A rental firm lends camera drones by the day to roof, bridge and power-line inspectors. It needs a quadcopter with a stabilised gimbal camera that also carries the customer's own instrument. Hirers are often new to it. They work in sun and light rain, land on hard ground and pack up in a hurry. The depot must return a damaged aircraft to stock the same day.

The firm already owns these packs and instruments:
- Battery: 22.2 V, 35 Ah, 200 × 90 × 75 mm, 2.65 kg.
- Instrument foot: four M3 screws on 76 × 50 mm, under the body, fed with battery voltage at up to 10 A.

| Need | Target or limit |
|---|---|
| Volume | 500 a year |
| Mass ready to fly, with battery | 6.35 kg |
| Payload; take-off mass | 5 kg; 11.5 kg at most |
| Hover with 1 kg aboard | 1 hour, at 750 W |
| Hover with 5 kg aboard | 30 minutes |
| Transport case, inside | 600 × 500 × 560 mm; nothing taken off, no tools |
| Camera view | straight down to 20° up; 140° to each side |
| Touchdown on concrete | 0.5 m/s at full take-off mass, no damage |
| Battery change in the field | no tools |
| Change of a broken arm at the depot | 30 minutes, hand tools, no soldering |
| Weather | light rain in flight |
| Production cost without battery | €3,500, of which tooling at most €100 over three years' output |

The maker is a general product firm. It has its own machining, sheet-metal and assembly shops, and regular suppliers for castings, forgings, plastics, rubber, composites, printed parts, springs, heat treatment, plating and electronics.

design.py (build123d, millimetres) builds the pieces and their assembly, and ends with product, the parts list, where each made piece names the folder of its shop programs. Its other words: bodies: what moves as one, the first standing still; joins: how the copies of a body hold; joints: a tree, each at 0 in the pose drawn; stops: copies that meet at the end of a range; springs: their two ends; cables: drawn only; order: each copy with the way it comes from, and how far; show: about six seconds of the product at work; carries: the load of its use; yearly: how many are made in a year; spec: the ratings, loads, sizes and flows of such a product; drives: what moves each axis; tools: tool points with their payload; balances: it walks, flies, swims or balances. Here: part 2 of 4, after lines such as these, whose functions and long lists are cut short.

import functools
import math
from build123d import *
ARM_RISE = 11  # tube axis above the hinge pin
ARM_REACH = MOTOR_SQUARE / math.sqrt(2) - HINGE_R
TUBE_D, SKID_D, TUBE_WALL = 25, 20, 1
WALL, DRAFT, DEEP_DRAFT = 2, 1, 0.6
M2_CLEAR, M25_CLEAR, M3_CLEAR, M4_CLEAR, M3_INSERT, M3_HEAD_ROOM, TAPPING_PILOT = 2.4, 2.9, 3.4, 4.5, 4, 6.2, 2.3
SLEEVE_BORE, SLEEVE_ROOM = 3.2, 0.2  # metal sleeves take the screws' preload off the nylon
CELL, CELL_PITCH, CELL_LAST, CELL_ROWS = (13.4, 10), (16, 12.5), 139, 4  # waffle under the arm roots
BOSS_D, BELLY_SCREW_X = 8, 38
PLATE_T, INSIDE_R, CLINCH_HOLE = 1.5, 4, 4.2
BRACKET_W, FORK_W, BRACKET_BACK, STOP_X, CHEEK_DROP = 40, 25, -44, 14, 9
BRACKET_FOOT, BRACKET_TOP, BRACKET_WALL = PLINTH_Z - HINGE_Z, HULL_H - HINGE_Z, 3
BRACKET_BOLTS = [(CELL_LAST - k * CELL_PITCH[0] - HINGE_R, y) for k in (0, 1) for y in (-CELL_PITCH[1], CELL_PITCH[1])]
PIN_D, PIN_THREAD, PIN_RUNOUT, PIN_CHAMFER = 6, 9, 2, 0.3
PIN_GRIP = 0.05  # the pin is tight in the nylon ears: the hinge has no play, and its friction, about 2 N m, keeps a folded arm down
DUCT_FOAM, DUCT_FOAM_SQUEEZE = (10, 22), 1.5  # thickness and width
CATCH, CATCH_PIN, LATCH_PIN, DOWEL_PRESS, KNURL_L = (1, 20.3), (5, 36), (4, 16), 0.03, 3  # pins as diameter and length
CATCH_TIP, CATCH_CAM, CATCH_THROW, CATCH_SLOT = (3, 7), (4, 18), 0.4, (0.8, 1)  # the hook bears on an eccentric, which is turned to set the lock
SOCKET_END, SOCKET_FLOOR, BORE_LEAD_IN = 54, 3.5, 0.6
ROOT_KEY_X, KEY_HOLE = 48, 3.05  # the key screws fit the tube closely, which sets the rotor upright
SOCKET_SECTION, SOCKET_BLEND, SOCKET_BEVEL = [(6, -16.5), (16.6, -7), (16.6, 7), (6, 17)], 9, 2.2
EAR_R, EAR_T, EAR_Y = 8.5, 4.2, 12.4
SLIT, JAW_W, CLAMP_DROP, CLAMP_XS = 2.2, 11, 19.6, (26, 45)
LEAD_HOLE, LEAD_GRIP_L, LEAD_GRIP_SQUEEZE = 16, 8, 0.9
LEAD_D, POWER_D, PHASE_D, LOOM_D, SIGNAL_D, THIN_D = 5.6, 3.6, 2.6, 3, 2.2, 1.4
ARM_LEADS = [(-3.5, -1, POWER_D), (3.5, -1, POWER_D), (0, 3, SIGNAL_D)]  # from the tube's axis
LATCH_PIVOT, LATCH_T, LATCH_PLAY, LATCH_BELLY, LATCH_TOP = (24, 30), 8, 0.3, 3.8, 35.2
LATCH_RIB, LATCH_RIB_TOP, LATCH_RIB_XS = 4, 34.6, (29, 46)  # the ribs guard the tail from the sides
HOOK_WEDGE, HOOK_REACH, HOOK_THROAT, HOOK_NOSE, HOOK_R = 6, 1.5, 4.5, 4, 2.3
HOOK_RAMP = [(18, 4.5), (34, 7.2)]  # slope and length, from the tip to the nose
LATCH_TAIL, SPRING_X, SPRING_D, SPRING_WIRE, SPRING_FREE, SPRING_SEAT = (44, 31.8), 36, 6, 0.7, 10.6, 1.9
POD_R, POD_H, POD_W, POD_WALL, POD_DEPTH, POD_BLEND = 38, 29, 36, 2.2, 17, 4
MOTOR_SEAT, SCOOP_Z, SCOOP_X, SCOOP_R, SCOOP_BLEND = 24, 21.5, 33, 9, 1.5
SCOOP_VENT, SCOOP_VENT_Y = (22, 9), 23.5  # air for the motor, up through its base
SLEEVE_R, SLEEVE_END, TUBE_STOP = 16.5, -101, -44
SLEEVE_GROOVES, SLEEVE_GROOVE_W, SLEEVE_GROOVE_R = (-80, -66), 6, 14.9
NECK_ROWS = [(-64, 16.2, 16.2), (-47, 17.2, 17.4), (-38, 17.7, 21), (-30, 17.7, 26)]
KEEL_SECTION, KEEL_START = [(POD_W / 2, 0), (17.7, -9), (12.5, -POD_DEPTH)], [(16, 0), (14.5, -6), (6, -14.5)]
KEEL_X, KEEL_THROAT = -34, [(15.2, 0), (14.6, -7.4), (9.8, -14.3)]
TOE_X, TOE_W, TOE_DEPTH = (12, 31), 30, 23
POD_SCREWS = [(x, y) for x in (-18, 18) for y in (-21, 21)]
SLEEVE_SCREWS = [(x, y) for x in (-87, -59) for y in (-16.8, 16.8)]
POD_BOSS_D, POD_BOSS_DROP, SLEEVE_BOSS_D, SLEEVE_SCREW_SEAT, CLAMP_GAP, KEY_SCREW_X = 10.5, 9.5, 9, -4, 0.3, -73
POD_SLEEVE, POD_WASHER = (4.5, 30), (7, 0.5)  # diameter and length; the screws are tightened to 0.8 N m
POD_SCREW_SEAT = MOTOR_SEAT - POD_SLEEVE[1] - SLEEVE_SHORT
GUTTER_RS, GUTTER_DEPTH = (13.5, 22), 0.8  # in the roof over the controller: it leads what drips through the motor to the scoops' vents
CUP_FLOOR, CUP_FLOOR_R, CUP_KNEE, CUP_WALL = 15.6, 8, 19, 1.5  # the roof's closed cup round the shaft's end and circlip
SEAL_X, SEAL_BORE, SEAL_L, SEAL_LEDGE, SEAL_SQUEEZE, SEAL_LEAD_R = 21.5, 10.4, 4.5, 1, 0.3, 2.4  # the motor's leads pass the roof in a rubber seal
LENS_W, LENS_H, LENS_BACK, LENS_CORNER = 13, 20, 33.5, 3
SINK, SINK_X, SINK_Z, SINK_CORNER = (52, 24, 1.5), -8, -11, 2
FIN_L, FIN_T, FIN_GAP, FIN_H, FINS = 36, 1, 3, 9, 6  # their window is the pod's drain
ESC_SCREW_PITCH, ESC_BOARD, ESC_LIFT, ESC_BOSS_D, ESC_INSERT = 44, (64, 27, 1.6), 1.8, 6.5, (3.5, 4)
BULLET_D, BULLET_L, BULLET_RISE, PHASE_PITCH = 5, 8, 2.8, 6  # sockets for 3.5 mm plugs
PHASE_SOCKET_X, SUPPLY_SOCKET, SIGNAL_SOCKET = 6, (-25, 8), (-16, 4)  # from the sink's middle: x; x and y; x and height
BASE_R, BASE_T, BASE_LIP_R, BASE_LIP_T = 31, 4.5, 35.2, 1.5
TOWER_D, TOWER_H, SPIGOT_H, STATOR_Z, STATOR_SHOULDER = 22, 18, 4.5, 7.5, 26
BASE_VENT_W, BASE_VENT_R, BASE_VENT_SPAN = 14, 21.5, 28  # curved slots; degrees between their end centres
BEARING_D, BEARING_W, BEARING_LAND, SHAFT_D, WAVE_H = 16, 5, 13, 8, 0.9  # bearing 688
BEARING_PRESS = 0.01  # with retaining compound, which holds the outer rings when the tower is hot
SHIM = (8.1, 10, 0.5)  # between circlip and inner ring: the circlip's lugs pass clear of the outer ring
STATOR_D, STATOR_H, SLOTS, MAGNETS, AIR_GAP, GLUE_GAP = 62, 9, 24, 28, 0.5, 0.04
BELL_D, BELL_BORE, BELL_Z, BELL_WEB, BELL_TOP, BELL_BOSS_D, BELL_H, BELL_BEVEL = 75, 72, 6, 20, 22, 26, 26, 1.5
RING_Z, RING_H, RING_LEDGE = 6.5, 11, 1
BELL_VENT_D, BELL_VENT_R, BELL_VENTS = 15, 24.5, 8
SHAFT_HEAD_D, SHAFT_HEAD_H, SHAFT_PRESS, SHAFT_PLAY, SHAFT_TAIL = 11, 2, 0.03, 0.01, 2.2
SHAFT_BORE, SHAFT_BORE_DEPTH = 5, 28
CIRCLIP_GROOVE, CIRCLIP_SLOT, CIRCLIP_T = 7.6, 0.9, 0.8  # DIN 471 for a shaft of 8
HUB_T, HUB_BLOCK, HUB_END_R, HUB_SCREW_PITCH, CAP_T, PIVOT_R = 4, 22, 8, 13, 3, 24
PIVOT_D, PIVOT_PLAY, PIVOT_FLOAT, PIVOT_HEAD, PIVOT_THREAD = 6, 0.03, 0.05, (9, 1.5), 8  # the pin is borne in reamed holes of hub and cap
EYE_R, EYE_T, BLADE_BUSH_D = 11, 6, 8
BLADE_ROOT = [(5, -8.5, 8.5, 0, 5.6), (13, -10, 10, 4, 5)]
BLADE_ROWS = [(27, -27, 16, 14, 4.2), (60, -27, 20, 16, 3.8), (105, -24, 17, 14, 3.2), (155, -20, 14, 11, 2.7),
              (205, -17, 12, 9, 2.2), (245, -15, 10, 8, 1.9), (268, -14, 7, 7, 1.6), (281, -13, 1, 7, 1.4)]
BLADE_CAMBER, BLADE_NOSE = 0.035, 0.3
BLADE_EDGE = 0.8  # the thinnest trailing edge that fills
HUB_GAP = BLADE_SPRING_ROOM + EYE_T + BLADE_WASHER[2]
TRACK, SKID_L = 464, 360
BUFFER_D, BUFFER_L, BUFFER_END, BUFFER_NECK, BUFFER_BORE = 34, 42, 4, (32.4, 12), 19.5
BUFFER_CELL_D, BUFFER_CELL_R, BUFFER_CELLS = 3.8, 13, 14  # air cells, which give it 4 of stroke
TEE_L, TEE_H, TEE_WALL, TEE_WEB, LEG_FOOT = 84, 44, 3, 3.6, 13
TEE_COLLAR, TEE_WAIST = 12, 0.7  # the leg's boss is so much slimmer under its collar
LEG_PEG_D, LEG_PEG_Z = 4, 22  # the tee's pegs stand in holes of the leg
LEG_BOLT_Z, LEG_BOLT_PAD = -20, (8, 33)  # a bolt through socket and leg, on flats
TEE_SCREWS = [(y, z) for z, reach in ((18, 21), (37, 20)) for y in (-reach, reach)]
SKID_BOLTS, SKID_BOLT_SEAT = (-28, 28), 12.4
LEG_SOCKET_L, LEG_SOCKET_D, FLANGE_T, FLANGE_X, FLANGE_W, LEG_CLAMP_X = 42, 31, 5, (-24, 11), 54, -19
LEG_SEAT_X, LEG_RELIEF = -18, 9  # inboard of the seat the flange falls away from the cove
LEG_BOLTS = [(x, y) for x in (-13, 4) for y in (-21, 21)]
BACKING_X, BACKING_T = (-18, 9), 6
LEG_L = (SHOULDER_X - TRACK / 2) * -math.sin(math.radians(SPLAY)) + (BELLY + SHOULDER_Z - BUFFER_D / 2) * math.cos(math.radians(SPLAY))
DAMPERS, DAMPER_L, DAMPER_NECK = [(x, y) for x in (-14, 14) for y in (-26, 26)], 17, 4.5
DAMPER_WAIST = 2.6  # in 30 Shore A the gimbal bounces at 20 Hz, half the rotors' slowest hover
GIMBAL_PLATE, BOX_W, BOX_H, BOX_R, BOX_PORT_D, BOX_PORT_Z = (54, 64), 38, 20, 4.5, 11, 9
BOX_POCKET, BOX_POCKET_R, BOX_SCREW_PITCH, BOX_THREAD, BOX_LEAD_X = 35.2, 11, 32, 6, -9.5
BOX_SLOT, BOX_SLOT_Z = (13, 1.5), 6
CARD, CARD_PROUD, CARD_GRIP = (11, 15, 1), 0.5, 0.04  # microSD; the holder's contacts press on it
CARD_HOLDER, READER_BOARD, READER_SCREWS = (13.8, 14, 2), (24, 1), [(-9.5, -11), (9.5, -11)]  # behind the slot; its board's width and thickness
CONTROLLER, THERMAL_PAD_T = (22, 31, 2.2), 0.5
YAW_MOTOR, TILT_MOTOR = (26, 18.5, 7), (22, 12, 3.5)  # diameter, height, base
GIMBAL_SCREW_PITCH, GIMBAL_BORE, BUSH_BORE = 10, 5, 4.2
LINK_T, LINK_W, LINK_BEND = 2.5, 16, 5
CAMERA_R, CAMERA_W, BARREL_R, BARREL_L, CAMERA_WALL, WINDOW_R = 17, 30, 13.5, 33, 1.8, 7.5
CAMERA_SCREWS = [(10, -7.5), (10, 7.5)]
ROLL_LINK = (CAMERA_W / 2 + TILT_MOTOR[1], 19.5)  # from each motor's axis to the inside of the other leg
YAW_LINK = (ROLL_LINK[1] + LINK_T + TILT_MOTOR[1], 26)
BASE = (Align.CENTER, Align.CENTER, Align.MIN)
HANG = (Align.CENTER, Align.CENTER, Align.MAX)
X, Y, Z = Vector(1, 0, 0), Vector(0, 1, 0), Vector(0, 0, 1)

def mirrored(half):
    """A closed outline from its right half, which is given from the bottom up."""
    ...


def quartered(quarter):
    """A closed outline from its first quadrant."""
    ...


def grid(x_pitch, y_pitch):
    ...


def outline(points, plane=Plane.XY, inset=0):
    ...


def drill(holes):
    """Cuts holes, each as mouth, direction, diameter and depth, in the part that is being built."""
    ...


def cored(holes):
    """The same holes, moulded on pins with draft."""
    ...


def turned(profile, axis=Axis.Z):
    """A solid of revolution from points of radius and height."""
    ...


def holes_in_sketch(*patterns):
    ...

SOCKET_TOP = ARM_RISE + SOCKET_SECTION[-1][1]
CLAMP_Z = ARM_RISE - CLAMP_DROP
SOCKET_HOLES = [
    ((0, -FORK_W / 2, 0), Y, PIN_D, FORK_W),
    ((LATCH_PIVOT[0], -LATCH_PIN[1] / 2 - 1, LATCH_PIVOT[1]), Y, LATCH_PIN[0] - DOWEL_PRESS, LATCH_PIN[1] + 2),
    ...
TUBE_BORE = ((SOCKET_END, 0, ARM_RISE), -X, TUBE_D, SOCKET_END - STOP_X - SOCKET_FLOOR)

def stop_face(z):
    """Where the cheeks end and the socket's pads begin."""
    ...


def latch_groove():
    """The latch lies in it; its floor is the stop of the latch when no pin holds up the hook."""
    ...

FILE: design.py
@functools.cache
def socket_moulding():
    root = Plane.YZ.offset(STOP_X)
    length, jaw_foot, (crest, runout) = SOCKET_END - STOP_X, CLAMP_Z - 4, LATCH_RIB_XS
    with BuildPart() as ribs:  # they carry the latch
        with BuildSketch(root):
            with Locations((0, SOCKET_TOP)):
                with GridLocations(LATCH_T + LATCH_PLAY + LATCH_RIB, 0, 2, 1):
                    RectangleRounded(LATCH_RIB, 2 * (LATCH_RIB_TOP - SOCKET_TOP), 1)
        extrude(amount=runout - STOP_X, taper=DEEP_DRAFT)
        with BuildSketch(Plane.XZ) as side:
            Polygon((STOP_X, SOCKET_TOP - 4), (runout, SOCKET_TOP - 4), (runout, SOCKET_TOP - 1), (crest, LATCH_RIB_TOP + 0.2), (STOP_X, LATCH_RIB_TOP + 0.2), align=None)
            fillet(side.vertices().sort_by_distance((crest, LATCH_RIB_TOP))[0], SOCKET_BLEND)
        extrude(amount=FORK_W, both=True, mode=Mode.INTERSECT)
    with BuildPart() as socket:
        with BuildSketch(root) as section:
            Polygon(*((y, z + ARM_RISE) for y, z in mirrored(SOCKET_SECTION)), align=None)
            fillet(section.vertices().filter_by(lambda v: v.Y > 0), SOCKET_BLEND)
        extrude(amount=length, taper=DEEP_DRAFT)
        chamfer(socket.edges().group_by(Axis.X)[-1], SOCKET_BEVEL)
        with BuildPart():  # stop pads, above the tube's axis
            extrude(section.sketch, amount=1, dir=-X)
            extrude(outline([stop_face(ARM_RISE), (STOP_X, ARM_RISE), (STOP_X, BRACKET_TOP), stop_face(BRACKET_TOP)], Plane.XZ), amount=BRACKET_W, both=True, mode=Mode.INTERSECT)
            Box(3 * STOP_X, 2 * EAR_Y - EAR_T, 2 * BRACKET_TOP, mode=Mode.SUBTRACT)
        extrude(outline(mirrored([(JAW_W / 2, jaw_foot), (JAW_W / 2, 0)]), root), amount=length - 3, taper=DEEP_DRAFT)  # clamp jaws
        add(ribs.part)
        add(latch_groove(), mode=Mode.SUBTRACT)
        with BuildPart() as ears:
            with BuildSketch(Plane.XZ):
                with BuildLine():
                    nose = CenterArc((0, 0), EAR_R, 135, 137)
                    Polyline(nose @ 1, (STOP_X, -CHEEK_DROP), (STOP_X, SOCKET_TOP - 7), nose @ 0)
                make_face()
            extrude(amount=EAR_Y, both=True)
            with BuildPart(mode=Mode.INTERSECT):
                with BuildSketch(root):
                    with GridLocations(2 * EAR_Y - EAR_T, 0, 2, 1):
                        Rectangle(EAR_T, 60)
                    with Locations((0, -EAR_R + 3)):  # web under the pin
                        Rectangle(2 * EAR_Y - 1, 20, align=(Align.CENTER, Align.MAX))
                extrude(amount=-STOP_X - EAR_R - 1, taper=DEEP_DRAFT)
        with Locations((0, 0, ARM_RISE)):
            bore = [(LEAD_HOLE / 2, STOP_X), (LEAD_HOLE / 2, STOP_X + 1), (TUBE_D / 2 - 0.5, STOP_X + SOCKET_FLOOR - 0.1), (TUBE_D / 2 - 0.1, SOCKET_END - BORE_LEAD_IN - 0.1),
                    (TUBE_D / 2 + BORE_LEAD_IN, SOCKET_END)]
            add(turned([(0, STOP_X), *bore, (0, SOCKET_END)], Axis.X), mode=Mode.SUBTRACT)
        extrude(outline(mirrored([(SLIT / 2, jaw_foot - 2), (SLIT / 2, 2)]), Plane.YZ.offset(SOCKET_END)), amount=-TUBE_BORE[3], taper=DEEP_DRAFT, mode=Mode.SUBTRACT)
    return socket.part


def make_arm_socket():
    with BuildPart() as socket:
        add(socket_moulding())
        drill([TUBE_BORE, *SOCKET_HOLES])
    return socket.part


PIN_L = BRACKET_W - 0.2


def make_hinge_pin():
    with BuildPart() as pin:
        Cylinder((PIN_D + PIN_GRIP) / 2, PIN_L, align=BASE)
        chamfer(pin.edges().filter_by(GeomType.CIRCLE), PIN_CHAMFER)
        for end, inward in (((0, 0, 0), Z), ((0, 0, PIN_L), -Z)):
            drill([(end, inward, 4, PIN_THREAD), (end, inward, 3.3, PIN_THREAD + PIN_RUNOUT)])
    return pin.part


CATCH_CAM_END = CATCH_TIP[1] + CATCH_CAM[1]


def make_catch_pin():
    """Hardened. With its knurl still out of the cheek it is turned until the shut latch lies level, and then pressed home; driven back, it can be set again."""
    with BuildPart() as pin:
        Cylinder(CATCH_TIP[0] / 2, CATCH_TIP[1], align=BASE)
        with Locations((CATCH_THROW, 0, CATCH_TIP[1])):
            Cylinder(CATCH_CAM[0] / 2, CATCH_CAM[1], align=BASE)
        with Locations((0, 0, CATCH_CAM_END)):
            Cylinder(CATCH_PIN[0] / 2, CATCH_PIN[1] - CATCH_CAM_END, align=BASE)
        ends = pin.edges().filter_by(GeomType.CIRCLE).sort_by(Axis.Z)
        chamfer([ends[0], ends[-1]], PIN_CHAMFER)
        with Locations((0, 0, CATCH_PIN[1])):  # for a screwdriver
            Box(2 * CATCH_PIN[0], *CATCH_SLOT, align=HANG, mode=Mode.SUBTRACT)
    return pin.part


def make_latch_pin():
    """Hardened; the knurl at its top end bites into the nylon."""
    with BuildPart() as pin:
        Cylinder(LATCH_PIN[0] / 2, LATCH_PIN[1], align=BASE)
        chamfer(pin.edges().filter_by(GeomType.CIRCLE), PIN_CHAMFER)
    return pin.part


def latch_corners():
    """Corners and their radii. The hook's face is a self-locking wedge, which the spring drives home until the arm is tight on its stop; the ramp rides over the pin."""
    pin, r = Vector(*CATCH) - Y * CATCH_THROW - Vector(*LATCH_PIVOT), CATCH_CAM[0] / 2
    out = pin.normalized().rotate(Axis.Z, -HOOK_WEDGE)
    up = Vector(out.Y, -out.X)
    tip, throat = (pin + out * r + up * u for u in (-HOOK_REACH, HOOK_THROAT))
    first, second = (Vector(-length, 0).rotate(Axis.Z, -slope) for slope, length in HOOK_RAMP)
    nose = tip + first + second
    tail_x, tail_z, top = LATCH_TAIL[0] - LATCH_PIVOT[0], LATCH_TAIL[1] - LATCH_PIVOT[1], LATCH_TOP - LATCH_PIVOT[1]
    hook = [(nose + Y * HOOK_NOSE, HOOK_R), (nose, 1), (tip + first, 10), (tip, 0.2), (throat, HOOK_R)]
    lever = [(-15, -LATCH_BELLY, HOOK_R), (2.5, -LATCH_BELLY, HOOK_R), (7, tail_z, HOOK_R), (tail_x, tail_z, 0), (tail_x, top, 1.5), (-16, top, 30)]
    return [*((tuple(corner)[:2], radius) for corner, radius in hook), *(((x, z), radius) for x, z, radius in lever)]


def latch_outline():
    with BuildSketch() as latch:
        Polygon(*(corner for corner, _ in latch_corners()), align=None)
        for corner, radius in latch_corners():
            if radius:
                fillet(latch.vertices().sort_by_distance(corner)[0], radius)
    return latch.sketch


LATCH_BORE = LATCH_PIN[0] + 0.03
LATCH_SPRING_SEAT = ((SPRING_X - LATCH_PIVOT[0], LATCH_TAIL[1] - LATCH_PIVOT[1], LATCH_T / 2), Y, SPRING_D + 0.2, SPRING_SEAT)


def make_latch():
    with BuildPart() as latch:
        extrude(latch_outline(), amount=LATCH_T, dir=Z)
        drill([((0, 0, 0), Z, LATCH_BORE, LATCH_T), LATCH_SPRING_SEAT])
    return latch.part


SPRING_FOOT = SOCKET_TOP - SPRING_SEAT
SPRING_L = LATCH_TAIL[1] + SPRING_SEAT - SPRING_FOOT


def make_latch_spring():
    with BuildPart() as spring:
        Cylinder(SPRING_D / 2, SPRING_L, align=BASE)
        Cylinder(SPRING_D / 2 - SPRING_WIRE, SPRING_L, align=BASE, mode=Mode.SUBTRACT)
    return spring.part


def tube(d, length):
    with BuildPart() as part:
        Cylinder(d / 2, length, align=BASE)
        Cylinder(d / 2 - TUBE_WALL, length, align=BASE, mode=Mode.SUBTRACT)
    return part.part


ARM_TUBE_START = STOP_X + SOCKET_FLOOR
ARM_TUBE_L = round(ARM_REACH + TUBE_STOP - ARM_TUBE_START, 1)


def make_arm_tube():
    with BuildPart() as arm:
        add(tube(TUBE_D, ARM_TUBE_L))
        drill(((0, 0, x - ARM_TUBE_START), side, KEY_HOLE, TUBE_D) for x, side in ((ROOT_KEY_X, -X), (ARM_REACH + KEY_SCREW_X, X)))  # for the key screws
    return arm.part


def make_lead_grip():
    """A rubber plug in the tube's mouth, slit to each hole, which takes the pull of folding off the controller's plugs."""
    with BuildPart() as grip:
        Cylinder(TUBE_D / 2 - TUBE_WALL + LEAD_GRIP_SQUEEZE, LEAD_GRIP_L, align=BASE)
        drill(((-z, y, 0), Z, d, LEAD_GRIP_L) for y, z, d in ARM_LEADS)
    return grip.part


DUCT_X, DUCT_FLOOR, DUCT_DROP = BRACKET_BOLTS[0][0] - CELL_PITCH[0] / 2, BRACKET_FOOT + BRACKET_WALL, 2


def make_duct_foam():
    """Shuts the leads' way through the bracket against rain. Slit to each hole, it is laid round the leads in the hull and pushed along them until it swells between the four columns."""
    with BuildPart() as foam:
        with BuildSketch(Plane.YZ):
            with Locations((0, DUCT_FLOOR)):
                Rectangle(DUCT_FOAM[1], BRACKET_TOP - DUCT_FLOOR + DUCT_FOAM_SQUEEZE, align=(Align.CENTER, Align.MIN))
            holes_in_sketch(*(([(y, ARM_RISE + z - DUCT_DROP)], d) for y, z, d in ARM_LEADS))
        extrude(amount=DUCT_FOAM[0] / 2, both=True)
    return foam.part


# ---------------------------------------------------------------- pod

ESC_SCREWS = [(-ESC_SCREW_PITCH / 2, 0), (ESC_SCREW_PITCH / 2, 0)]


def sleeve():
    """Ribbed round, with a rib under each pair of screws and under the key screw."""
    half, first_rib = SLEEVE_GROOVE_W / 2, SLEEVE_SCREWS[0][0] - SLEEVE_BOSS_D / 2
    profile = [(0, SLEEVE_END), (TUBE_D / 2, SLEEVE_END), (SLEEVE_GROOVE_R, SLEEVE_END + 0.6), (SLEEVE_GROOVE_R, first_rib - 2), (SLEEVE_R, first_rib - 1)]
    for x in SLEEVE_GROOVES:
        profile += [(SLEEVE_R, x - half - 0.4), (SLEEVE_GROOVE_R, x - half + 0.6), (SLEEVE_GROOVE_R, x + half - 0.6), (SLEEVE_R, x + half + 0.4)]
    return turned([*profile, (SLEEVE_R, TUBE_STOP + 4), (0, TUBE_STOP + 4)], Axis.X)


def tube_seat():
    return turned([(0, SLEEVE_END - 1), (TUBE_D / 2, SLEEVE_END - 1), (TUBE_D / 2, TUBE_STOP), (TUBE_D / 2 - 1.5, TUBE_STOP + 0.2), (TUBE_D / 2 - 1.5, TUBE_STOP + 3), (0, TUBE_STOP + 3)], Axis.X)


def oval(x, half_width, half_height):
    with BuildSketch(Plane.YZ.offset(x)) as sketch:
        Ellipse(half_width, half_height)
    return sketch.sketch


def boss_plan(spots, d):
    """Screw bosses that run into the wall beside them."""
    with BuildSketch() as boss:
        with BuildLine():
            crown = CenterArc((0, 0), d / 2, 8, 164)
            Polyline(crown @ 1, (-d / 2 - 1, -7), (d / 2 + 1, -7), crown @ 0)
        make_face()
    with BuildSketch() as plan:
        with Locations(*(Pos(x, y) * Rot(0, 0, 0 if y > 0 else 180) for x, y in spots)):
            add(boss.sketch)
    return plan.sketch


def shaft_cup(wall=0):
    """The room round the motor's spigot, shaft end and circlip, or with a wall its outside."""
    r = TOWER_D / 2 + 0.15 + wall
    return turned([(0, CUP_FLOOR - wall), (CUP_FLOOR_R + 0.4 * wall, CUP_FLOOR - wall), (r, CUP_KNEE - 0.4 * wall), (r + 0.1, MOTOR_SEAT), (0, MOTOR_SEAT)])


SEAL_FOOT, SEAL_COLLAR_R = MOTOR_SEAT - SEAL_LEDGE - SEAL_L, SEAL_BORE / 2 + CUP_WALL
SEAL_LEADS = [(SEAL_LEAD_R * math.cos(math.radians(a)), SEAL_LEAD_R * math.sin(math.radians(a))) for a in (-120, 0, 120)]


def pod_room():
    """The controller's room in the upper shell, under its roof."""
    with BuildPart() as room:
        with BuildSketch():
            Circle(POD_R - POD_WALL)
            Rectangle(2 * POD_R, POD_W - 2 * POD_WALL, mode=Mode.INTERSECT)
        extrude(amount=SCOOP_Z, taper=DEEP_DRAFT)
        add(shaft_cup(CUP_WALL), mode=Mode.SUBTRACT)
        with Locations((SEAL_X, 0, SEAL_FOOT)):
            Cone(SEAL_COLLAR_R, SEAL_COLLAR_R + 0.1, SEAL_L, align=BASE, mode=Mode.SUBTRACT)
    return room.part


def scoops():
    """The hollows under the motor, on both sides: the room round a brow with a blended rim, which stands a little proud of the pod."""
    inboard = POD_W / 3
    with BuildPart() as brow:
        Cylinder(POD_R - 0.15, POD_H, align=BASE)
        split(bisect_by=Plane.XZ.offset(inboard + 0.5))
        with BuildSketch(Plane.XZ.offset(inboard)):
            with Locations((SCOOP_X, SCOOP_Z)):
                RectangleRounded(3 * SCOOP_X, 2 * SCOOP_Z, SCOOP_R, align=Align.MAX)
        extrude(amount=POD_R, taper=-DRAFT, mode=Mode.SUBTRACT)
        skin = brow.faces().filter_by(GeomType.CYLINDER).sort_by(SortBy.AREA)[-1]
        fillet(skin.edges().filter_by(lambda e: 1 < e.center().Z < POD_H - 1 and e.center().Y < -inboard - 1), SCOOP_BLEND)
    with BuildPart() as hollows:
        with Locations((0, -POD_W / 2, -1)):
            Box(3 * POD_R, POD_R, POD_H, align=(Align.CENTER, Align.MAX, Align.MIN))
        add(brow.part, mode=Mode.SUBTRACT)
        mirror(about=Plane.XZ)
    return hollows.part


def scoop_vents():
    with BuildPart() as vents:
        with BuildSketch(Plane.XY.offset(SCOOP_Z - 0.5)):
            with GridLocations(0, 2 * SCOOP_VENT_Y, 1, 2):
                SlotOverall(*SCOOP_VENT)
        extrude(amount=MOTOR_SEAT - SCOOP_Z + 0.5, taper=-DRAFT)
    return vents.part


def lamp_window(play):
    """Seen along the arm; it is open at the shell's joint."""
    with BuildSketch(Plane.YZ.offset(POD_R - 5)) as window:
        Polygon(*mirrored([(LENS_W / 2 + 0.25 + play, 0), (LENS_W / 2 + play, LENS_H + play)]), align=None)
        fillet(window.vertices().group_by(Axis.Y)[-1], LENS_CORNER + play)
    return window.sketch


@functools.cache
def pod_upper_body():
    with BuildPart() as body:
        Cone(POD_R, POD_R - 0.4, POD_H, align=BASE)
        add(scoops(), mode=Mode.SUBTRACT)
        fillet(body.edges().filter_by(lambda e: e.center().X > SCOOP_X and abs(abs(e.center().Y) - POD_W / 2) < 0.1 and abs((e % 0.5).Z) > 0.9), POD_BLEND)
        extrude(boss_plan(POD_SCREWS, POD_BOSS_D), amount=SCOOP_Z + 1.5)
        extrude(boss_plan(SLEEVE_SCREWS, SLEEVE_BOSS_D), amount=11, taper=DRAFT)
        add(sleeve())
        loft([oval(*row) for row in NECK_ROWS], ruled=True)
        split(bisect_by=Plane.XY, keep=Keep.TOP)
        with Locations((0, 0, MOTOR_SEAT)):
            Cone(BASE_LIP_R + 0.15, BASE_LIP_R + 0.35, POD_H - MOTOR_SEAT, align=BASE, mode=Mode.SUBTRACT)
        add(scoop_vents(), mode=Mode.SUBTRACT)
        add(shaft_cup(), mode=Mode.SUBTRACT)
        with BuildSketch(Plane.XY.offset(MOTOR_SEAT)):  # gutter
            Circle(GUTTER_RS[1])
            Circle(GUTTER_RS[0], mode=Mode.SUBTRACT)
            with Locations((SEAL_X, 0)):
                Circle(SEAL_COLLAR_R, mode=Mode.SUBTRACT)
        extrude(amount=-GUTTER_DEPTH, mode=Mode.SUBTRACT)
    return body.part


@functools.cache
def make_pod_upper_shell():
    with BuildPart() as shell:
        add(pod_upper_body())
        add(tube_seat(), mode=Mode.SUBTRACT)
        loft([oval(TUBE_STOP + 2, 14.6, 15.8), oval(-38, 15, 18), oval(-29, 15.2, 21)], ruled=True, mode=Mode.SUBTRACT)
        add(pod_room(), mode=Mode.SUBTRACT)
        drill([((SEAL_X, 0, SEAL_FOOT), Z, SEAL_BORE, SEAL_L), ((SEAL_X, 0, MOTOR_SEAT), -Z, SEAL_BORE - 2 * SEAL_LEDGE, SEAL_LEDGE)])
        with Locations((SEAL_X, 0, SEAL_FOOT)):  # lead-in
            Cone(SEAL_BORE / 2 + SEAL_SQUEEZE + 0.1, SEAL_BORE / 2, SEAL_LEDGE, align=BASE, mode=Mode.SUBTRACT)
        extrude(lamp_window(0.05), amount=6, dir=X, mode=Mode.SUBTRACT)
        cored(((x, y, 0), Z, POD_SLEEVE[0] + 2 * SLEEVE_ROOM, MOTOR_SEAT) for x, y in POD_SCREWS)
        cored(((x, y, 0), Z, TAPPING_PILOT, 9.6) for x, y in SLEEVE_SCREWS)
    return shell.part


def keel(inset=0):
    """The lower shell's trough, or with an inset the room in it."""
    full = [(y - inset * k, z + inset * lift) for (y, z), k, lift in zip(KEEL_SECTION, (1.1, 1.1, 0.5), (0, 0.35, 1))]
    rows = [(TUBE_STOP + 2, KEEL_THROAT), (KEEL_X + 1, full)] if inset else [(NECK_ROWS[0][0], KEEL_START), (KEEL_X, full)]
    with BuildPart() as body:
        loft([outline(mirrored(half[::-1]), Plane.YZ.offset(x)) for x, half in (*rows, (POD_R + 1, full))], ruled=True)
        with BuildPart(mode=Mode.INTERSECT):
            Cone(POD_R - 1.1 * inset - 0.6, POD_R - 1.1 * inset, TOE_DEPTH, align=HANG)
            Box(100, 60, 60, align=(Align.MAX, Align.CENTER, Align.CENTER))
    return body.part


@functools.cache
def pod_lower_body():
    with BuildPart() as toe:  # a skirt that guards the lamp and the fins
        extrude(outline([(TOE_X[0] - 9, 5 - POD_DEPTH), (TOE_X[0], -POD_DEPTH), (TOE_X[1], -TOE_DEPTH), (POD_R, -TOE_DEPTH), (POD_R, 5 - POD_DEPTH)], Plane.XZ), amount=TOE_W, both=True)
        Cone(POD_R - 0.6, POD_R, TOE_DEPTH, align=HANG, mode=Mode.INTERSECT)
        extrude(outline(quartered([(50, TOE_W / 2)]), Plane.XY.offset(-TOE_DEPTH)), amount=TOE_DEPTH, taper=-2 * DRAFT, mode=Mode.INTERSECT)
        with BuildSketch(Plane.XY.offset(-POD_DEPTH)):
            Circle(POD_R - 3)
            Rectangle(2 * POD_R, TOE_W - 6, mode=Mode.INTERSECT)
        extrude(amount=-TOE_DEPTH, taper=-2 * DRAFT, mode=Mode.SUBTRACT)
    with BuildPart() as body:
        add(sleeve())
        split(bisect_by=Plane.XY, keep=Keep.BOTTOM)
        add(keel())
        add(toe.part)
        fillet(body.edges().filter_by(lambda e: e.center().X > SCOOP_X and abs(e.center().Y) > TOE_W / 2 - 1 and abs((e % 0.5).Z) > 0.5), POD_BLEND)
        extrude(boss_plan(POD_SCREWS, POD_BOSS_D), amount=-POD_BOSS_DROP, taper=DRAFT)
        extrude(boss_plan(SLEEVE_SCREWS, SLEEVE_BOSS_D), amount=-9, taper=DRAFT)
        for spots, seat, d in ((POD_SCREWS, POD_SCREW_SEAT, POD_WASHER[0] + 0.5), (SLEEVE_SCREWS, SLEEVE_SCREW_SEAT, M3_HEAD_ROOM)):
            with Locations(*((x, y, seat) for x, y in spots)):
                Cone(d / 2 + 0.1, d / 2 - 0.1, 14, align=HANG, mode=Mode.SUBTRACT)
    return body.part


@functools.cache
def make_pod_lower_shell():
    with BuildPart() as shell:
        add(pod_lower_body())
        add(tube_seat(), mode=Mode.SUBTRACT)
        add(keel(WALL), mode=Mode.SUBTRACT)
        with Locations((TUBE_STOP, 0, 0)):  # the sleeve stays open so that its screws grip the tube
            Box(-SLEEVE_END, 60, CLAMP_GAP, align=(Align.MAX, Align.CENTER, Align.MAX), mode=Mode.SUBTRACT)
        with Locations((SINK_X, 0, -POD_DEPTH)):
            Box(FIN_L + 0.6, FINS * (FIN_T + FIN_GAP) - FIN_GAP + 0.6, WALL, align=BASE, mode=Mode.SUBTRACT)
        with Locations(*((SINK_X + x, y, SINK_Z) for x, y in ESC_SCREWS)):
            Cone(ESC_BOSS_D / 2 + 0.1, ESC_BOSS_D / 2, SINK_Z + POD_DEPTH - 1, align=HANG)
        drill(((SINK_X + x, y, SINK_Z), -Z, ESC_INSERT[0], ESC_INSERT[1] + 0.5) for x, y in ESC_SCREWS)
        for spots, d, seat in ((POD_SCREWS, POD_SLEEVE[0] + SLEEVE_ROOM, POD_SCREW_SEAT), (SLEEVE_SCREWS, M3_CLEAR, SLEEVE_SCREW_SEAT)):
            drill(((x, y, 0), -Z, d, -seat) for x, y in spots)
        drill([((KEY_SCREW_X, 0, 0), -Z, M3_INSERT, POD_DEPTH)])
    return shell.part


@functools.cache
def make_lamp_lens():
    with BuildPart() as lens:
        Cone(POD_R - POD_WALL - 0.05, POD_R - POD_WALL - 0.28, LENS_H + 1, align=BASE)
        Box(2 * POD_R, LENS_W + 4, 2 * POD_H, align=(Align.MIN, Align.CENTER, Align.CENTER), mode=Mode.INTERSECT)
        with BuildPart():
            Cone(POD_R, POD_R - 0.3, LENS_H + 1, align=BASE)
            extrude(lamp_window(0), amount=6, dir=X, mode=Mode.INTERSECT)
        split(bisect_by=Plane.YZ.offset(LENS_BACK), keep=Keep.TOP)
    return lens.part


def make_phase_seal():
    """Slit to each hole: it is laid round the motor's leads under the roof and pushed up against the ledge."""
    with BuildPart() as seal:
        Cylinder(SEAL_BORE / 2 + SEAL_SQUEEZE, SEAL_L, align=BASE)
        drill(((x, y, 0), Z, PHASE_D, SEAL_L) for x, y in SEAL_LEADS)
    return seal.part


def make_heat_sink():
    with BuildPart() as sink:
        with BuildSketch():
            RectangleRounded(*SINK[:2], SINK_CORNER)
            holes_in_sketch((ESC_SCREWS, M25_CLEAR))
        extrude(amount=SINK[2])
        with GridLocations(0, FIN_T + FIN_GAP, 1, FINS):
            Box(FIN_L, FIN_T, FIN_H, align=HANG)
    return sink.part


def make_speed_controller():
    """Origin on the heat sink: transistors below the board; sockets, capacitors, processor and the lamp above."""
    top = ESC_LIFT + ESC_BOARD[2]
    bullets = [*((PHASE_SOCKET_X, k * PHASE_PITCH, PHASE_D) for k in (-1, 0, 1)), *((SUPPLY_SOCKET[0], s * SUPPLY_SOCKET[1], POWER_D) for s in (-1, 1))]
    with BuildPart() as esc:
        Box(SINK[0] - 1, SINK[1] - 2, ESC_LIFT, align=BASE)
        with Locations((6, 0, ESC_LIFT)):
            Box(*ESC_BOARD, align=BASE)
        with Locations((30, -8, top + 3.9), (30, 8, top + 3.9)):
            Cylinder(4, 14, rotation=(0, 90, 0))
        with Locations((-5, 0, top)):
            Box(9, 9, 1.2, align=BASE)
        with Locations(*((x + BULLET_L / 2, y, top) for x, y, _ in bullets)):
            Box(BULLET_L, BULLET_D, BULLET_RISE + BULLET_D / 2, align=BASE)
        drill(((x, y, top + BULLET_RISE), X, d, BULLET_L - 2) for x, y, d in bullets)
        with Locations((SIGNAL_SOCKET[0], 0, top)):
            Box(4, 8, SIGNAL_SOCKET[1], align=BASE)
        with Locations((38.4, 0, ESC_LIFT)):
            Box(1.2, 12, 23, align=BASE)
        with Locations((39.5, 0, top + 11.5), (39.5, 0, top + 17.5)):
            Box(1.6, 5, 5)
        drill(((x, y, 0), Z, M25_CLEAR, top) for x, y in ESC_SCREWS)
    return esc.part


# ---------------------------------------------------------------- motor and propeller

UPPER_BEARING_Z, LOWER_BEARING_Z = TOWER_H - WAVE_H - BEARING_W, -SPIGOT_H
CIRCLIP_Z = LOWER_BEARING_Z - SHIM[2]
HUB_SCREWS = grid(HUB_SCREW_PITCH, HUB_SCREW_PITCH)
PIVOTS = [(PIVOT_R, 0), (-PIVOT_R, 0)]
LEAD_IN = 0.4


def base_profile():
    """The outside from the spigot up, and the bore from the top down."""
    tower, seat, land, c = TOWER_D / 2, (BEARING_D - BEARING_PRESS) / 2, BEARING_LAND / 2, LEAD_IN
    outside = [(tower - c, -SPIGOT_H), (tower, c - SPIGOT_H), (tower, 0), (BASE_LIP_R, 0), (BASE_LIP_R, BASE_LIP_T), (BASE_R, BASE_LIP_T), (BASE_R, BASE_T),
               (STATOR_SHOULDER / 2, BASE_T), (STATOR_SHOULDER / 2, STATOR_Z), (tower, STATOR_Z), (tower, TOWER_H - c), (tower - c, TOWER_H)]
    inside = [(seat + c, TOWER_H), (seat, TOWER_H - c), (seat, UPPER_BEARING_Z), (land, UPPER_BEARING_Z),
              (land, LOWER_BEARING_Z + BEARING_W), (seat, LOWER_BEARING_Z + BEARING_W), (seat, c - SPIGOT_H), (seat + c, -SPIGOT_H)]
    return outside, inside


def base_vents():
    with BuildSketch() as vents:
        with BuildLine(mode=Mode.PRIVATE):
            middle = CenterArc((0, 0), BASE_VENT_R, -BASE_VENT_SPAN / 2, BASE_VENT_SPAN)
        with PolarLocations(0, 4):
            SlotArc(middle, BASE_VENT_W)
    return vents.sketch


def make_motor_base():
    outside, inside = base_profile()
    with BuildPart() as base:
        add(turned(outside + inside))
        extrude(base_vents(), amount=BASE_T, dir=Z, mode=Mode.SUBTRACT)
        drill(((x, y, 0), Z, 3, BASE_T) for x, y in POD_SCREWS)
    return base.part


BELL_NOSE_D = 10.4  # bears on the inner ring only


def make_motor_bell():
    outer, bore, hole, c = BELL_D / 2, BELL_BORE / 2, SHAFT_D / 2, LEAD_IN
    profile = [(hole, TOWER_H), (BELL_NOSE_D / 2, TOWER_H), (BELL_NOSE_D / 2, BELL_WEB), (bore - RING_LEDGE, BELL_WEB), (bore - RING_LEDGE, RING_Z + RING_H), (bore, RING_Z + RING_H),
               (bore, BELL_Z + c), (bore + c, BELL_Z), (outer, BELL_Z), (outer, BELL_TOP - BELL_BEVEL), (outer - BELL_BEVEL, BELL_TOP), (BELL_BOSS_D / 2, BELL_TOP),
               (BELL_BOSS_D / 2, BELL_H), (hole + c, BELL_H), (hole, BELL_H - c)]
    with BuildPart() as bell:
        add(turned(profile))
        with PolarLocations(BELL_VENT_R, BELL_VENTS, 180 / BELL_VENTS):
            Cylinder(BELL_VENT_D / 2, BELL_H, align=BASE, mode=Mode.SUBTRACT)
        drill(((x, y, BELL_H), -Z, 3, BELL_H - BELL_WEB) for x, y in HUB_SCREWS)
    return bell.part


def shaft_profile():
    """The journal slides in the inner rings, so that the wave washer can preload them."""
    r, seat = (SHAFT_D - SHAFT_PLAY) / 2, (SHAFT_D + SHAFT_PRESS) / 2
    end, groove, top = CIRCLIP_Z - SHAFT_TAIL, CIRCLIP_GROOVE / 2, BELL_H + SHAFT_HEAD_H
    return [(0, end), (r - LEAD_IN, end), (r, end + LEAD_IN), (r, CIRCLIP_Z - CIRCLIP_SLOT), (groove, CIRCLIP_Z - CIRCLIP_SLOT), (groove, CIRCLIP_Z),
            (r, CIRCLIP_Z), (r, TOWER_H), (seat, TOWER_H + 0.5), (seat, BELL_H), (SHAFT_HEAD_D / 2 - 0.02, BELL_H),
            (SHAFT_HEAD_D / 2 - 0.02, top - LEAD_IN), (SHAFT_HEAD_D / 2 - LEAD_IN, top), (0, top)]


def make_motor_shaft():
    with BuildPart() as shaft:
        add(turned(shaft_profile()))
        drill([((0, 0, CIRCLIP_Z - SHAFT_TAIL), Z, SHAFT_BORE, SHAFT_BORE_DEPTH)])
    return shaft.part

def make_stator():
    with BuildPart() as stator:
        with BuildSketch():
            Circle(STATOR_D / 2)
            with PolarLocations(STATOR_D / 2, SLOTS, 180 / SLOTS):
                Rectangle(24, 1, mode=Mode.SUBTRACT)
            Circle((TOWER_D + GLUE_GAP) / 2, mode=Mode.SUBTRACT)
        extrude(amount=STATOR_H)
        with BuildSketch(Plane.XY.offset(-2)):  # coils
            with PolarLocations(STATOR_D / 2 - 6.5, SLOTS):
                Rectangle(9, 3.8)
        extrude(amount=STATOR_H + 4)
    return stator.part


def make_magnet_ring():
    with BuildPart() as ring:
        with BuildSketch():
            Circle((BELL_BORE - GLUE_GAP) / 2)
            Circle(STATOR_D / 2 + AIR_GAP, mode=Mode.SUBTRACT)
            with PolarLocations(STATOR_D / 2 + AIR_GAP, MAGNETS):
                Rectangle(4.4, 1.2, mode=Mode.SUBTRACT)
        extrude(amount=RING_H)
    return ring.part


def hub_plan():
    with BuildSketch() as plan:
        with BuildLine():
            end = CenterArc((PIVOT_R, 0), HUB_END_R, -77, 154)
            Polyline(end @ 1, (HUB_BLOCK / 2, HUB_BLOCK / 2), (0, HUB_BLOCK / 2))
            Polyline(end @ 0, (HUB_BLOCK / 2, -HUB_BLOCK / 2), (0, -HUB_BLOCK / 2))
            mirror(about=Plane.YZ)
        make_face()
    return plan.sketch


def make_hub():
    with BuildPart() as hub:
        extrude(hub_plan(), amount=HUB_T, dir=Z)
        Box(HUB_BLOCK, HUB_BLOCK, HUB_T + HUB_GAP, align=BASE)
        for spots, d in (([(0, 0)], SHAFT_HEAD_D), (HUB_SCREWS, M3_CLEAR), (PIVOTS, PIVOT_D)):
            drill(((x, y, 0), Z, d, HUB_T + HUB_GAP) for x, y in spots)
    return hub.part


def make_hub_cap():
    with BuildPart() as cap:
        extrude(hub_plan(), amount=CAP_T, dir=Z)
        for spots, d in ((HUB_SCREWS, M3_CLEAR), (PIVOTS, PIVOT_D)):
            drill(((x, y, 0), Z, d, CAP_T) for x, y in spots)
    return cap.part


PIVOT_L = HUB_T + HUB_GAP + CAP_T + PIVOT_FLOAT


def make_blade_pin():
    """Its head lies on the cap; a screw in its foot keeps it in, and leaves hub and cap unclamped."""
    r, (head, height) = (PIVOT_D - PIVOT_PLAY) / 2, PIVOT_HEAD
    with BuildPart() as pin:
        add(turned([(0, 0), (r - PIN_CHAMFER, 0), (r, PIN_CHAMFER), (r, PIVOT_L), (head / 2, PIVOT_L), (head / 2, PIVOT_L + height - LEAD_IN), (head / 2 - LEAD_IN, PIVOT_L + height), (0, PIVOT_L + height)]))
        drill([((0, 0, 0), Z, 4, PIVOT_THREAD), ((0, 0, 0), Z, 3.3, PIVOT_THREAD + PIN_RUNOUT)])
    return pin.part


CHORD_STEPS = [(0, 0), (0.02, 0.4), (0.09, 0.76), (0.3, 1), (0.62, 0.72), (1, 0)]  # from the round nose: share of the chord, share of the thickness
CHORD_KNOTS = [math.sqrt(u) for u, _ in CHORD_STEPS]
BLADE_BORE = ((0, 0, EYE_T / 2), -Z, BLADE_BUSH_D - DOWEL_PRESS, EYE_T)


def blade_line(row, side):
    """Points of a section from the leading edge back: on the back (1), the face (-1) or the camber line (0)."""
    x, trail, lead, pitch, thick = row
    camber, points = BLADE_CAMBER * (lead - trail) * min(pitch / 7, 1), []
    for u, full in CHORD_STEPS:
        y, edge = lead + (trail - lead) * u, max(BLADE_NOSE + (BLADE_EDGE - BLADE_NOSE) * u, thick - pitch / 1.6)
        points.append(Vector(x, y, y * math.tan(math.radians(pitch)) + 4 * camber * u * (1 - u) + side * (edge + (thick - edge) * full) / 2))
    return points


def blade_section(row):
    back, face = blade_line(row, 1), blade_line(row, -1)
    return Face(Wire([Edge.make_spline(back, parameters=CHORD_KNOTS), Edge.make_line(back[-1], face[-1]), Edge.make_spline(face, parameters=CHORD_KNOTS), Edge.make_line(face[0], back[0])]))


@functools.cache
def blade_moulding():
    """Turns anticlockwise, seen from above. The eye is moulded shut, so that it has no weld line."""
    with BuildPart() as blade:
        Cone(EYE_R, EYE_R - 0.05, EYE_T / 2, align=BASE)
        Cone(EYE_R - 0.05, EYE_R, EYE_T / 2, align=HANG)
        loft([blade_section(row) for row in (*BLADE_ROOT, BLADE_ROWS[0])], ruled=True)
        loft([blade_section(row) for row in BLADE_ROWS])
        with Locations((0, 0, -EYE_T / 2)):
            Cone(BLADE_BUSH_D / 2 - 0.5, BLADE_BUSH_D / 4, EYE_T / 2, align=BASE, mode=Mode.SUBTRACT)
    return blade.part


@functools.cache
def make_left_blade():
    """The two blades of a rotor are weighed and paired within 0.05 g, and the rotor is balanced with them."""
    with BuildPart() as blade:
        add(blade_moulding())
        drill([BLADE_BORE])
    return blade.part


def make_right_blade():
    with BuildPart() as blade:
        add(make_left_blade().mirror(Plane.XZ))
    return blade.part


# ---------------------------------------------------------------- landing gear

LEG_CLAMP_Z = 8 - LEG_SOCKET_L
LEG_CLAMP_HOLES = [((LEG_CLAMP_X, -JAW_W / 2, LEG_CLAMP_Z), Y, M3_CLEAR, JAW_W / 2), ((LEG_CLAMP_X, JAW_W / 2, LEG_CLAMP_Z), -Y, M3_INSERT, JAW_W / 2)]
LEG_BORE = ((0, 0, 0), -Z, TUBE_D, LEG_SOCKET_L)
LEG_BOLT_HOLE = ((0, -LEG_BOLT_PAD[1] / 2 - 0.5, LEG_BOLT_Z), Y, KEY_HOLE + 0.05, LEG_BOLT_PAD[1] + 1)


def leg_socket_relief():
    with BuildPart() as relief:
        with Locations(Pos(LEG_SEAT_X, 0, 0) * Rot(0, -LEG_RELIEF, 0)):
            Box(FLANGE_W, 2 * FLANGE_W, 2 * FLANGE_T + 10, align=(Align.MAX, Align.CENTER, Align.MIN))
    return relief.part


@functools.cache
def leg_socket_moulding():
    with BuildPart() as socket:
        with BuildSketch():
            with Locations((FLANGE_X[0], 0)):
                RectangleRounded(FLANGE_X[1] - FLANGE_X[0], FLANGE_W, 5, align=(Align.MIN, Align.CENTER))
        extrude(amount=-FLANGE_T, taper=2 * DRAFT)
        Cone(LEG_SOCKET_D / 2 - 0.3, LEG_SOCKET_D / 2 + 0.5, LEG_SOCKET_L, align=HANG)
        with BuildSketch():  # clamp jaws
            Rectangle(4.5 - LEG_CLAMP_X, JAW_W, align=(Align.MAX, Align.CENTER))
        extrude(amount=-LEG_SOCKET_L, taper=DEEP_DRAFT)
        with BuildSketch():  # flats for the bolt
            Rectangle(*LEG_BOLT_PAD)
        extrude(amount=LEG_BOLT_Z - LEG_BOLT_PAD[0] / 2, taper=DEEP_DRAFT)
        Cone(TUBE_D / 2 - 0.1, TUBE_D / 2 - 0.5, LEG_SOCKET_L, align=HANG, mode=Mode.SUBTRACT)
        with BuildSketch(Plane.XY.offset(-LEG_SOCKET_L)):
            Rectangle(LEG_SOCKET_D, SLIT, align=(Align.MAX, Align.CENTER))
        extrude(amount=LEG_SOCKET_L - FLANGE_T, taper=DEEP_DRAFT, mode=Mode.SUBTRACT)
        with Locations((0, 0, -LEG_SOCKET_L)):
            Cone(TUBE_D / 2 + BORE_LEAD_IN, TUBE_D / 2 - BORE_LEAD_IN, 2 * BORE_LEAD_IN, align=BASE, mode=Mode.SUBTRACT)
        add(leg_socket_relief(), mode=Mode.SUBTRACT)
        drill(((x, y, 0), -Z, M4_CLEAR, FLANGE_T) for x, y in LEG_BOLTS)
    return socket.part


def make_leg_socket():
    with BuildPart() as socket:
        add(leg_socket_moulding())
        drill([LEG_BORE, LEG_BOLT_HOLE, *LEG_CLAMP_HOLES])
    return socket.part


def make_backing_plate():
    with BuildPart() as plate:
        with BuildSketch():
            with Locations((BACKING_X[0], 0)):
                RectangleRounded(BACKING_X[1] - BACKING_X[0], FLANGE_W, 5, align=(Align.MIN, Align.CENTER))
            with Locations((sum(BACKING_X) / 2, 0)):
                RectangleRounded(15, 28, 5, mode=Mode.SUBTRACT)
            holes_in_sketch((LEG_BOLTS, 4))
        extrude(amount=BACKING_T)
    return plate.part


@functools.cache
def make_tee_half():
    """The skid runs along y, the leg along z."""
    skid, leg = SKID_D / 2 + TEE_WALL, TUBE_D / 2 + TEE_WALL
    waist, collar = leg - TEE_WAIST, TEE_H - TEE_COLLAR
    with BuildPart() as tee:
        add(turned([(0, -TEE_L / 2), (SKID_D / 2, -TEE_L / 2), (skid, 1 - TEE_L / 2), (skid, TEE_L / 2 - 1), (SKID_D / 2, TEE_L / 2), (0, TEE_L / 2)], Axis.Y))
        add(turned([(0, 0), (skid - 1, 0), (waist, LEG_FOOT - 1), (waist, collar - 1), (leg, collar), (leg, TEE_H - 1), (TUBE_D / 2, TEE_H), (0, TEE_H)]))
        with BuildSketch(Plane.YZ) as web:
            Polygon(*mirrored([(36, 8), (25, 24), (24.5, TEE_H - 2.5)]), align=None)
            fillet(web.vertices().filter_by(lambda v: v.Y > 10), 4)
        extrude(amount=TEE_WEB, taper=2 * DRAFT)
        with Locations(*(Plane((SKID_BOLT_SEAT, y, 0), z_dir=X) for y in SKID_BOLTS)):
            Cone(BOSS_D / 2, BOSS_D / 2 + 0.3, TEE_WALL, align=BASE, mode=Mode.SUBTRACT)
        split(bisect_by=Plane.YZ.offset(CLAMP_GAP), keep=Keep.TOP)
        drill([((0, -TEE_L / 2, 0), Y, SKID_D, TEE_L)])
        add(turned([(0, 0), (skid - 4, 0), (TUBE_D / 2 - 1.2, LEG_FOOT - 0.2), (TUBE_D / 2, LEG_FOOT), (TUBE_D / 2, TEE_H), (0, TEE_H)]), mode=Mode.SUBTRACT)
        with Locations(Plane((TUBE_D / 2 + 0.5, 0, LEG_PEG_Z), z_dir=-X)):
            Cylinder(LEG_PEG_D / 2, 2.2, align=BASE)
        drill(((0, y, z), X, M3_CLEAR, TEE_WEB) for y, z in TEE_SCREWS)
        drill(((0, y, 0), X, M3_CLEAR, SKID_BOLT_SEAT) for y in SKID_BOLTS)
    return tee.part


LEG_TUBE_L = round(LEG_L - LEG_FOOT)


def make_leg_tube():
    """Its top end is at the origin."""
    with BuildPart() as leg:
        add(tube(TUBE_D, LEG_TUBE_L))
        drill([((0, -TUBE_D, -LEG_BOLT_Z), Y, M3_CLEAR, 2 * TUBE_D), ((-TUBE_D, 0, round(LEG_L - LEG_PEG_Z, 1)), X, LEG_PEG_D + 0.2, 2 * TUBE_D)])
    return leg.part


def make_skid_tube():
    with BuildPart() as skid:
        add(tube(SKID_D, SKID_L))
        drill(((-SKID_D / 2, 0, SKID_L / 2 + y), X, M3_CLEAR, SKID_D) for y in SKID_BOLTS)
    return skid.part


def buffer_body():
    r, neck, step = BUFFER_D / 2, BUFFER_NECK[0] / 2, BUFFER_L - BUFFER_NECK[1]
    with BuildPart() as body:
        add(turned([(0, 0), (r, 0), (r, step - 1), (neck, step), (neck, BUFFER_L - 0.4), (neck - 0.4, BUFFER_L), (0, BUFFER_L)]))
        fillet(body.edges().filter_by(GeomType.CIRCLE).sort_by(Axis.Z)[0], 3)
    return body.part


@functools.cache
def make_skid_buffer():
    with BuildPart() as buffer:
        add(buffer_body())
        add(turned([(0, BUFFER_END), (BUFFER_BORE / 2, BUFFER_END), (BUFFER_BORE / 2, BUFFER_L - 1), (SKID_D / 2 + 0.2, BUFFER_L), (0, BUFFER_L)]), mode=Mode.SUBTRACT)
        with Locations((0, 0, BUFFER_END)), PolarLocations(BUFFER_CELL_R, BUFFER_CELLS):
            Cone(BUFFER_CELL_D / 2 - 0.2, BUFFER_CELL_D / 2 + 0.15, BUFFER_L - BUFFER_END, align=BASE, mode=Mode.SUBTRACT)
    return buffer.part


# ---------------------------------------------------------------- gimbal

BOX_SCREWS = grid(BOX_SCREW_PITCH, BOX_SCREW_PITCH)
MOTOR_SCREWS = grid(GIMBAL_SCREW_PITCH, GIMBAL_SCREW_PITCH)
BOX_LOOM_HOLES = [(0, 0), (BOX_LEAD_X, 0)]
BOX_PORTS = [((s * BOX_W / 2, 0, BOX_PORT_Z), -s * X, BOX_PORT_D, 4) for s in (-1, 1)]


def make_gimbal_plate():
    with BuildPart() as plate:
        with BuildSketch():
            RectangleRounded(*GIMBAL_PLATE, 2 * INSIDE_R)
            holes_in_sketch((DAMPERS, DAMPER_NECK), (BOX_SCREWS, M2_CLEAR))
        extrude(amount=PLATE_T)
    return plate.part


def make_gimbal_box():
    """With the plate, it is the heat sink of the controller and encoder."""
    with BuildPart() as box:
        with BuildSketch():
            RectangleRounded(BOX_W, BOX_W, BOX_R)
        extrude(amount=BOX_H)
        with BuildSketch(Plane.XY.offset(WALL)):
            RectangleRounded(BOX_POCKET, BOX_POCKET, BOX_POCKET_R)
        extrude(amount=BOX_H, mode=Mode.SUBTRACT)
        with BuildSketch(Plane.XZ.offset(BOX_W / 2)):  # for the memory card
            with Locations((0, BOX_SLOT_Z)):
                SlotOverall(*BOX_SLOT)
        extrude(amount=-WALL, mode=Mode.SUBTRACT)
        drill(((x, y, 0), Z, d, WALL) for spots, d in ((BOX_LOOM_HOLES, GIMBAL_BORE), (MOTOR_SCREWS, M2_CLEAR), (READER_SCREWS, 2)) for x, y in spots)
        drill(((x, y, BOX_H), -Z, d, depth) for x, y in BOX_SCREWS for d, depth in ((2, BOX_THREAD), (1.6, BOX_THREAD + 1.5)))
        drill(BOX_PORTS)
    return box.part


def link_leg(reach, eye_d):
    """One flat leg of a link, with the motor's eye at the origin and the bend toward +y."""
    with BuildSketch() as leg:
        Circle(eye_d / 2)
        Rectangle(LINK_W, reach - LINK_BEND, align=(Align.CENTER, Align.MIN))
        holes_in_sketch(([(0, 0)], GIMBAL_BORE), (MOTOR_SCREWS, M2_CLEAR))
    return leg.sketch


def bent_link(reaches, first_d, second_d):
    first, second = reaches
    with BuildPart() as link:
        extrude(link_leg(first, first_d), amount=LINK_T)
        revolve(link.faces().sort_by(Axis.Y)[-1], Axis((0, first - LINK_BEND, -LINK_BEND), -X), 90)
        extrude(Plane((0, first, -second), x_dir=-X, z_dir=Y) * link_leg(second, second_d), amount=LINK_T)
    return link.part


def make_yaw_arm():
    return bent_link(YAW_LINK, YAW_MOTOR[0], TILT_MOTOR[0])


def make_roll_arm():
    return bent_link(ROLL_LINK, TILT_MOTOR[0], TILT_MOTOR[0])


def camera_body(inset=0):
    r, half, barrel, front = CAMERA_R - inset, CAMERA_W / 2 - inset, BARREL_R - inset, inset * 1.4 - BARREL_L
    with BuildPart() as body:
        add(turned([(0, -half), (r - 0.4, -half), (r, 0), (r - 0.4, half), (0, half)], Axis.X))
        fillet(body.edges().filter_by(GeomType.CIRCLE).filter_by(lambda e: abs(e.arc_center.X) > 1), 3.5 - inset)
        rim = [(barrel, front)] if inset else [(barrel - 1, front), (barrel, front + 1)]
        add(turned([(0, front - 0.5), *rim, (barrel, -5), (0, -5)], Axis.Y))
    return body.part


def camera_shell(side, boss_d):
    with BuildPart() as shell:
        add(camera_body())
        with BuildPart(mode=Mode.SUBTRACT):
            add(camera_body(CAMERA_WALL))
            with Locations(*(Plane((0, y, z), z_dir=side * X) for y, z in CAMERA_SCREWS)):
                Cone(boss_d / 2, boss_d / 2 + 0.3, CAMERA_W / 2, align=BASE, mode=Mode.SUBTRACT)
        drill([((0, -BARREL_L / 2, 0), -Y, 2 * WINDOW_R, BARREL_L)])
        split(bisect_by=Plane.YZ, keep=Keep.TOP if side > 0 else Keep.BOTTOM)
    return shell.part


CAMERA_SCREW_SEAT = -2.5


@functools.cache
def make_camera_shell():
    with BuildPart() as shell:
        add(camera_shell(1, 5.6))
        cored(((0, y, z), X, 1.8, 11) for y, z in CAMERA_SCREWS)
        drill([((0, 0, 0), X, GIMBAL_BORE, CAMERA_W), *(((0, y, z), X, M2_CLEAR, CAMERA_W) for y, z in MOTOR_SCREWS)])
    return shell.part


@functools.cache
def make_camera_cover():
    with BuildPart() as cover:
        add(camera_shell(-1, 7.2))
        drill(((0, y, z), -X, M2_CLEAR, -CAMERA_SCREW_SEAT) for y, z in CAMERA_SCREWS)
        with Locations(*(Plane((CAMERA_SCREW_SEAT, y, z), z_dir=-X) for y, z in CAMERA_SCREWS)):
            Cone(2.3, 2.5, CAMERA_W / 2, align=BASE, mode=Mode.SUBTRACT)
    return cover.part


# ---------------------------------------------------------------- bought units

def gimbal_stator(d, height, base):
    with BuildPart() as stator:
        Cylinder(d / 2, base, align=BASE)
        Cylinder(4.5, height - 4.2, align=BASE)
        with BuildSketch(Plane.XY.offset(base + 0.7)):
            Circle(d / 2 - 3.3)
            with PolarLocations(d / 2 - 3.3, 9):
                Rectangle(5, 1, mode=Mode.SUBTRACT)
        extrude(amount=height - base - 4.9)
        drill([((0, 0, 0), Z, GIMBAL_BORE + 0.1, height), *(((x, y, 0), Z, 2, 3.5) for x, y in MOTOR_SCREWS)])
    return stator.part


def gimbal_rotor(d, height, base):
    groove = [(d / 2, height - 4.5), (d / 2 - 0.6, height - 4), (d / 2 - 0.6, height - 3), (d / 2, height - 2.5)]
    with BuildPart() as rotor:
        add(turned([(1.8, 0.2), (GIMBAL_BORE / 2, 0.2), (GIMBAL_BORE / 2, height - 3.5), (d / 2 - 3, height - 3.5), (d / 2 - 3, base + 0.5), (d / 2, base + 0.5),
                    *groove, (d / 2, height - 0.5), (d / 2 - 0.5, height), (1.8, height)]))
        drill(((x, y, height), -Z, 2, 3.5) for x, y in MOTOR_SCREWS)
    return rotor.part


LENS_D, GLASS_Y, GLASS_T = 2 * (BARREL_R - CAMERA_WALL) - 0.1, -30.4, 1.5


def make_camera_module():
    with BuildPart() as module:
        add(turned([(0, GLASS_Y + GLASS_T + 1), (7, GLASS_Y + GLASS_T + 2), (9, GLASS_Y + GLASS_T), (LENS_D / 2, GLASS_Y + GLASS_T), (LENS_D / 2, -13), (8, -13), (8, -8), (0, -8)], Axis.Y))
        with Locations((0, -3, 0)):
            Box(19, 10, 19)
    return module.part


def make_lens_window():
    with BuildPart() as glass:
        Cylinder(LENS_D / 2, GLASS_T, align=BASE)
    return glass.part


def make_gimbal_controller():
    """Its encoder lies on top, against the thermal pad; the leads plug into the sockets below."""
    with BuildPart() as board:
        Box(*CONTROLLER, align=HANG)
        with Locations((0, 0, -CONTROLLER[2])):
            Box(12, 12, 1.5, align=HANG)
            with GridLocations(17, 0, 2, 1):
                Box(4, 20, 3, align=HANG)
    return board.part


READER_TOP = BOX_SLOT_Z - CARD_HOLDER[2] / 2
CARD_FRONT, READER_FRONT = -BOX_W / 2 - CARD_PROUD, 0.2 - BOX_POCKET / 2


def make_card_reader():
    """In the box's frame: a push-push holder on a board, which stands on two soldered spacers over the yaw motor's screws."""
    width, thickness = READER_BOARD
    with BuildPart() as reader:
        with BuildSketch(Plane.XY.offset(READER_TOP)):
            with Locations((0, READER_FRONT)):
                Rectangle(width, CARD_HOLDER[1], align=(Align.CENTER, Align.MIN))
            RectangleRounded(-2 * READER_FRONT, -2 * READER_FRONT, BOX_POCKET_R, mode=Mode.INTERSECT)
        extrude(amount=-thickness)
        with Locations(*((x, y, WALL) for x, y in READER_SCREWS)):
            Cylinder(2, READER_TOP - thickness - WALL, align=BASE)
        with Locations((0, READER_FRONT, BOX_SLOT_Z)):
            Box(*CARD_HOLDER, align=(Align.CENTER, Align.MIN, Align.CENTER))
        with Locations((0, CARD_FRONT, BOX_SLOT_Z)):
            Box(CARD[0] + 0.1, CARD[1], CARD[2] - CARD_GRIP, align=(Align.CENTER, Align.MIN, Align.CENTER), mode=Mode.SUBTRACT)
        drill(((x, y, 0), Z, M2_CLEAR, READER_TOP) for x, y in READER_SCREWS)
    return reader.part


def pad(length, width, thickness):
    with BuildPart() as strip:
        Box(length, width, thickness, align=BASE)
    return strip.part


def make_damper():
    neck, top = DAMPER_NECK / 2, DAMPER_L + PLATE_T
    with BuildPart() as damper:
        add(turned([(0, -PLATE_T - 1.6), (neck, -PLATE_T - 1.6), (3.2, -PLATE_T), (neck, -PLATE_T), (neck, 0), (3.5, 0), (DAMPER_WAIST / 2, 2.5), (DAMPER_WAIST / 2, DAMPER_L - 2.5),
                    (3.5, DAMPER_L), (neck, DAMPER_L), (neck, top), (3.2, top), (neck, top + 1.6), (0, top + 1.6)]))
    return damper.part
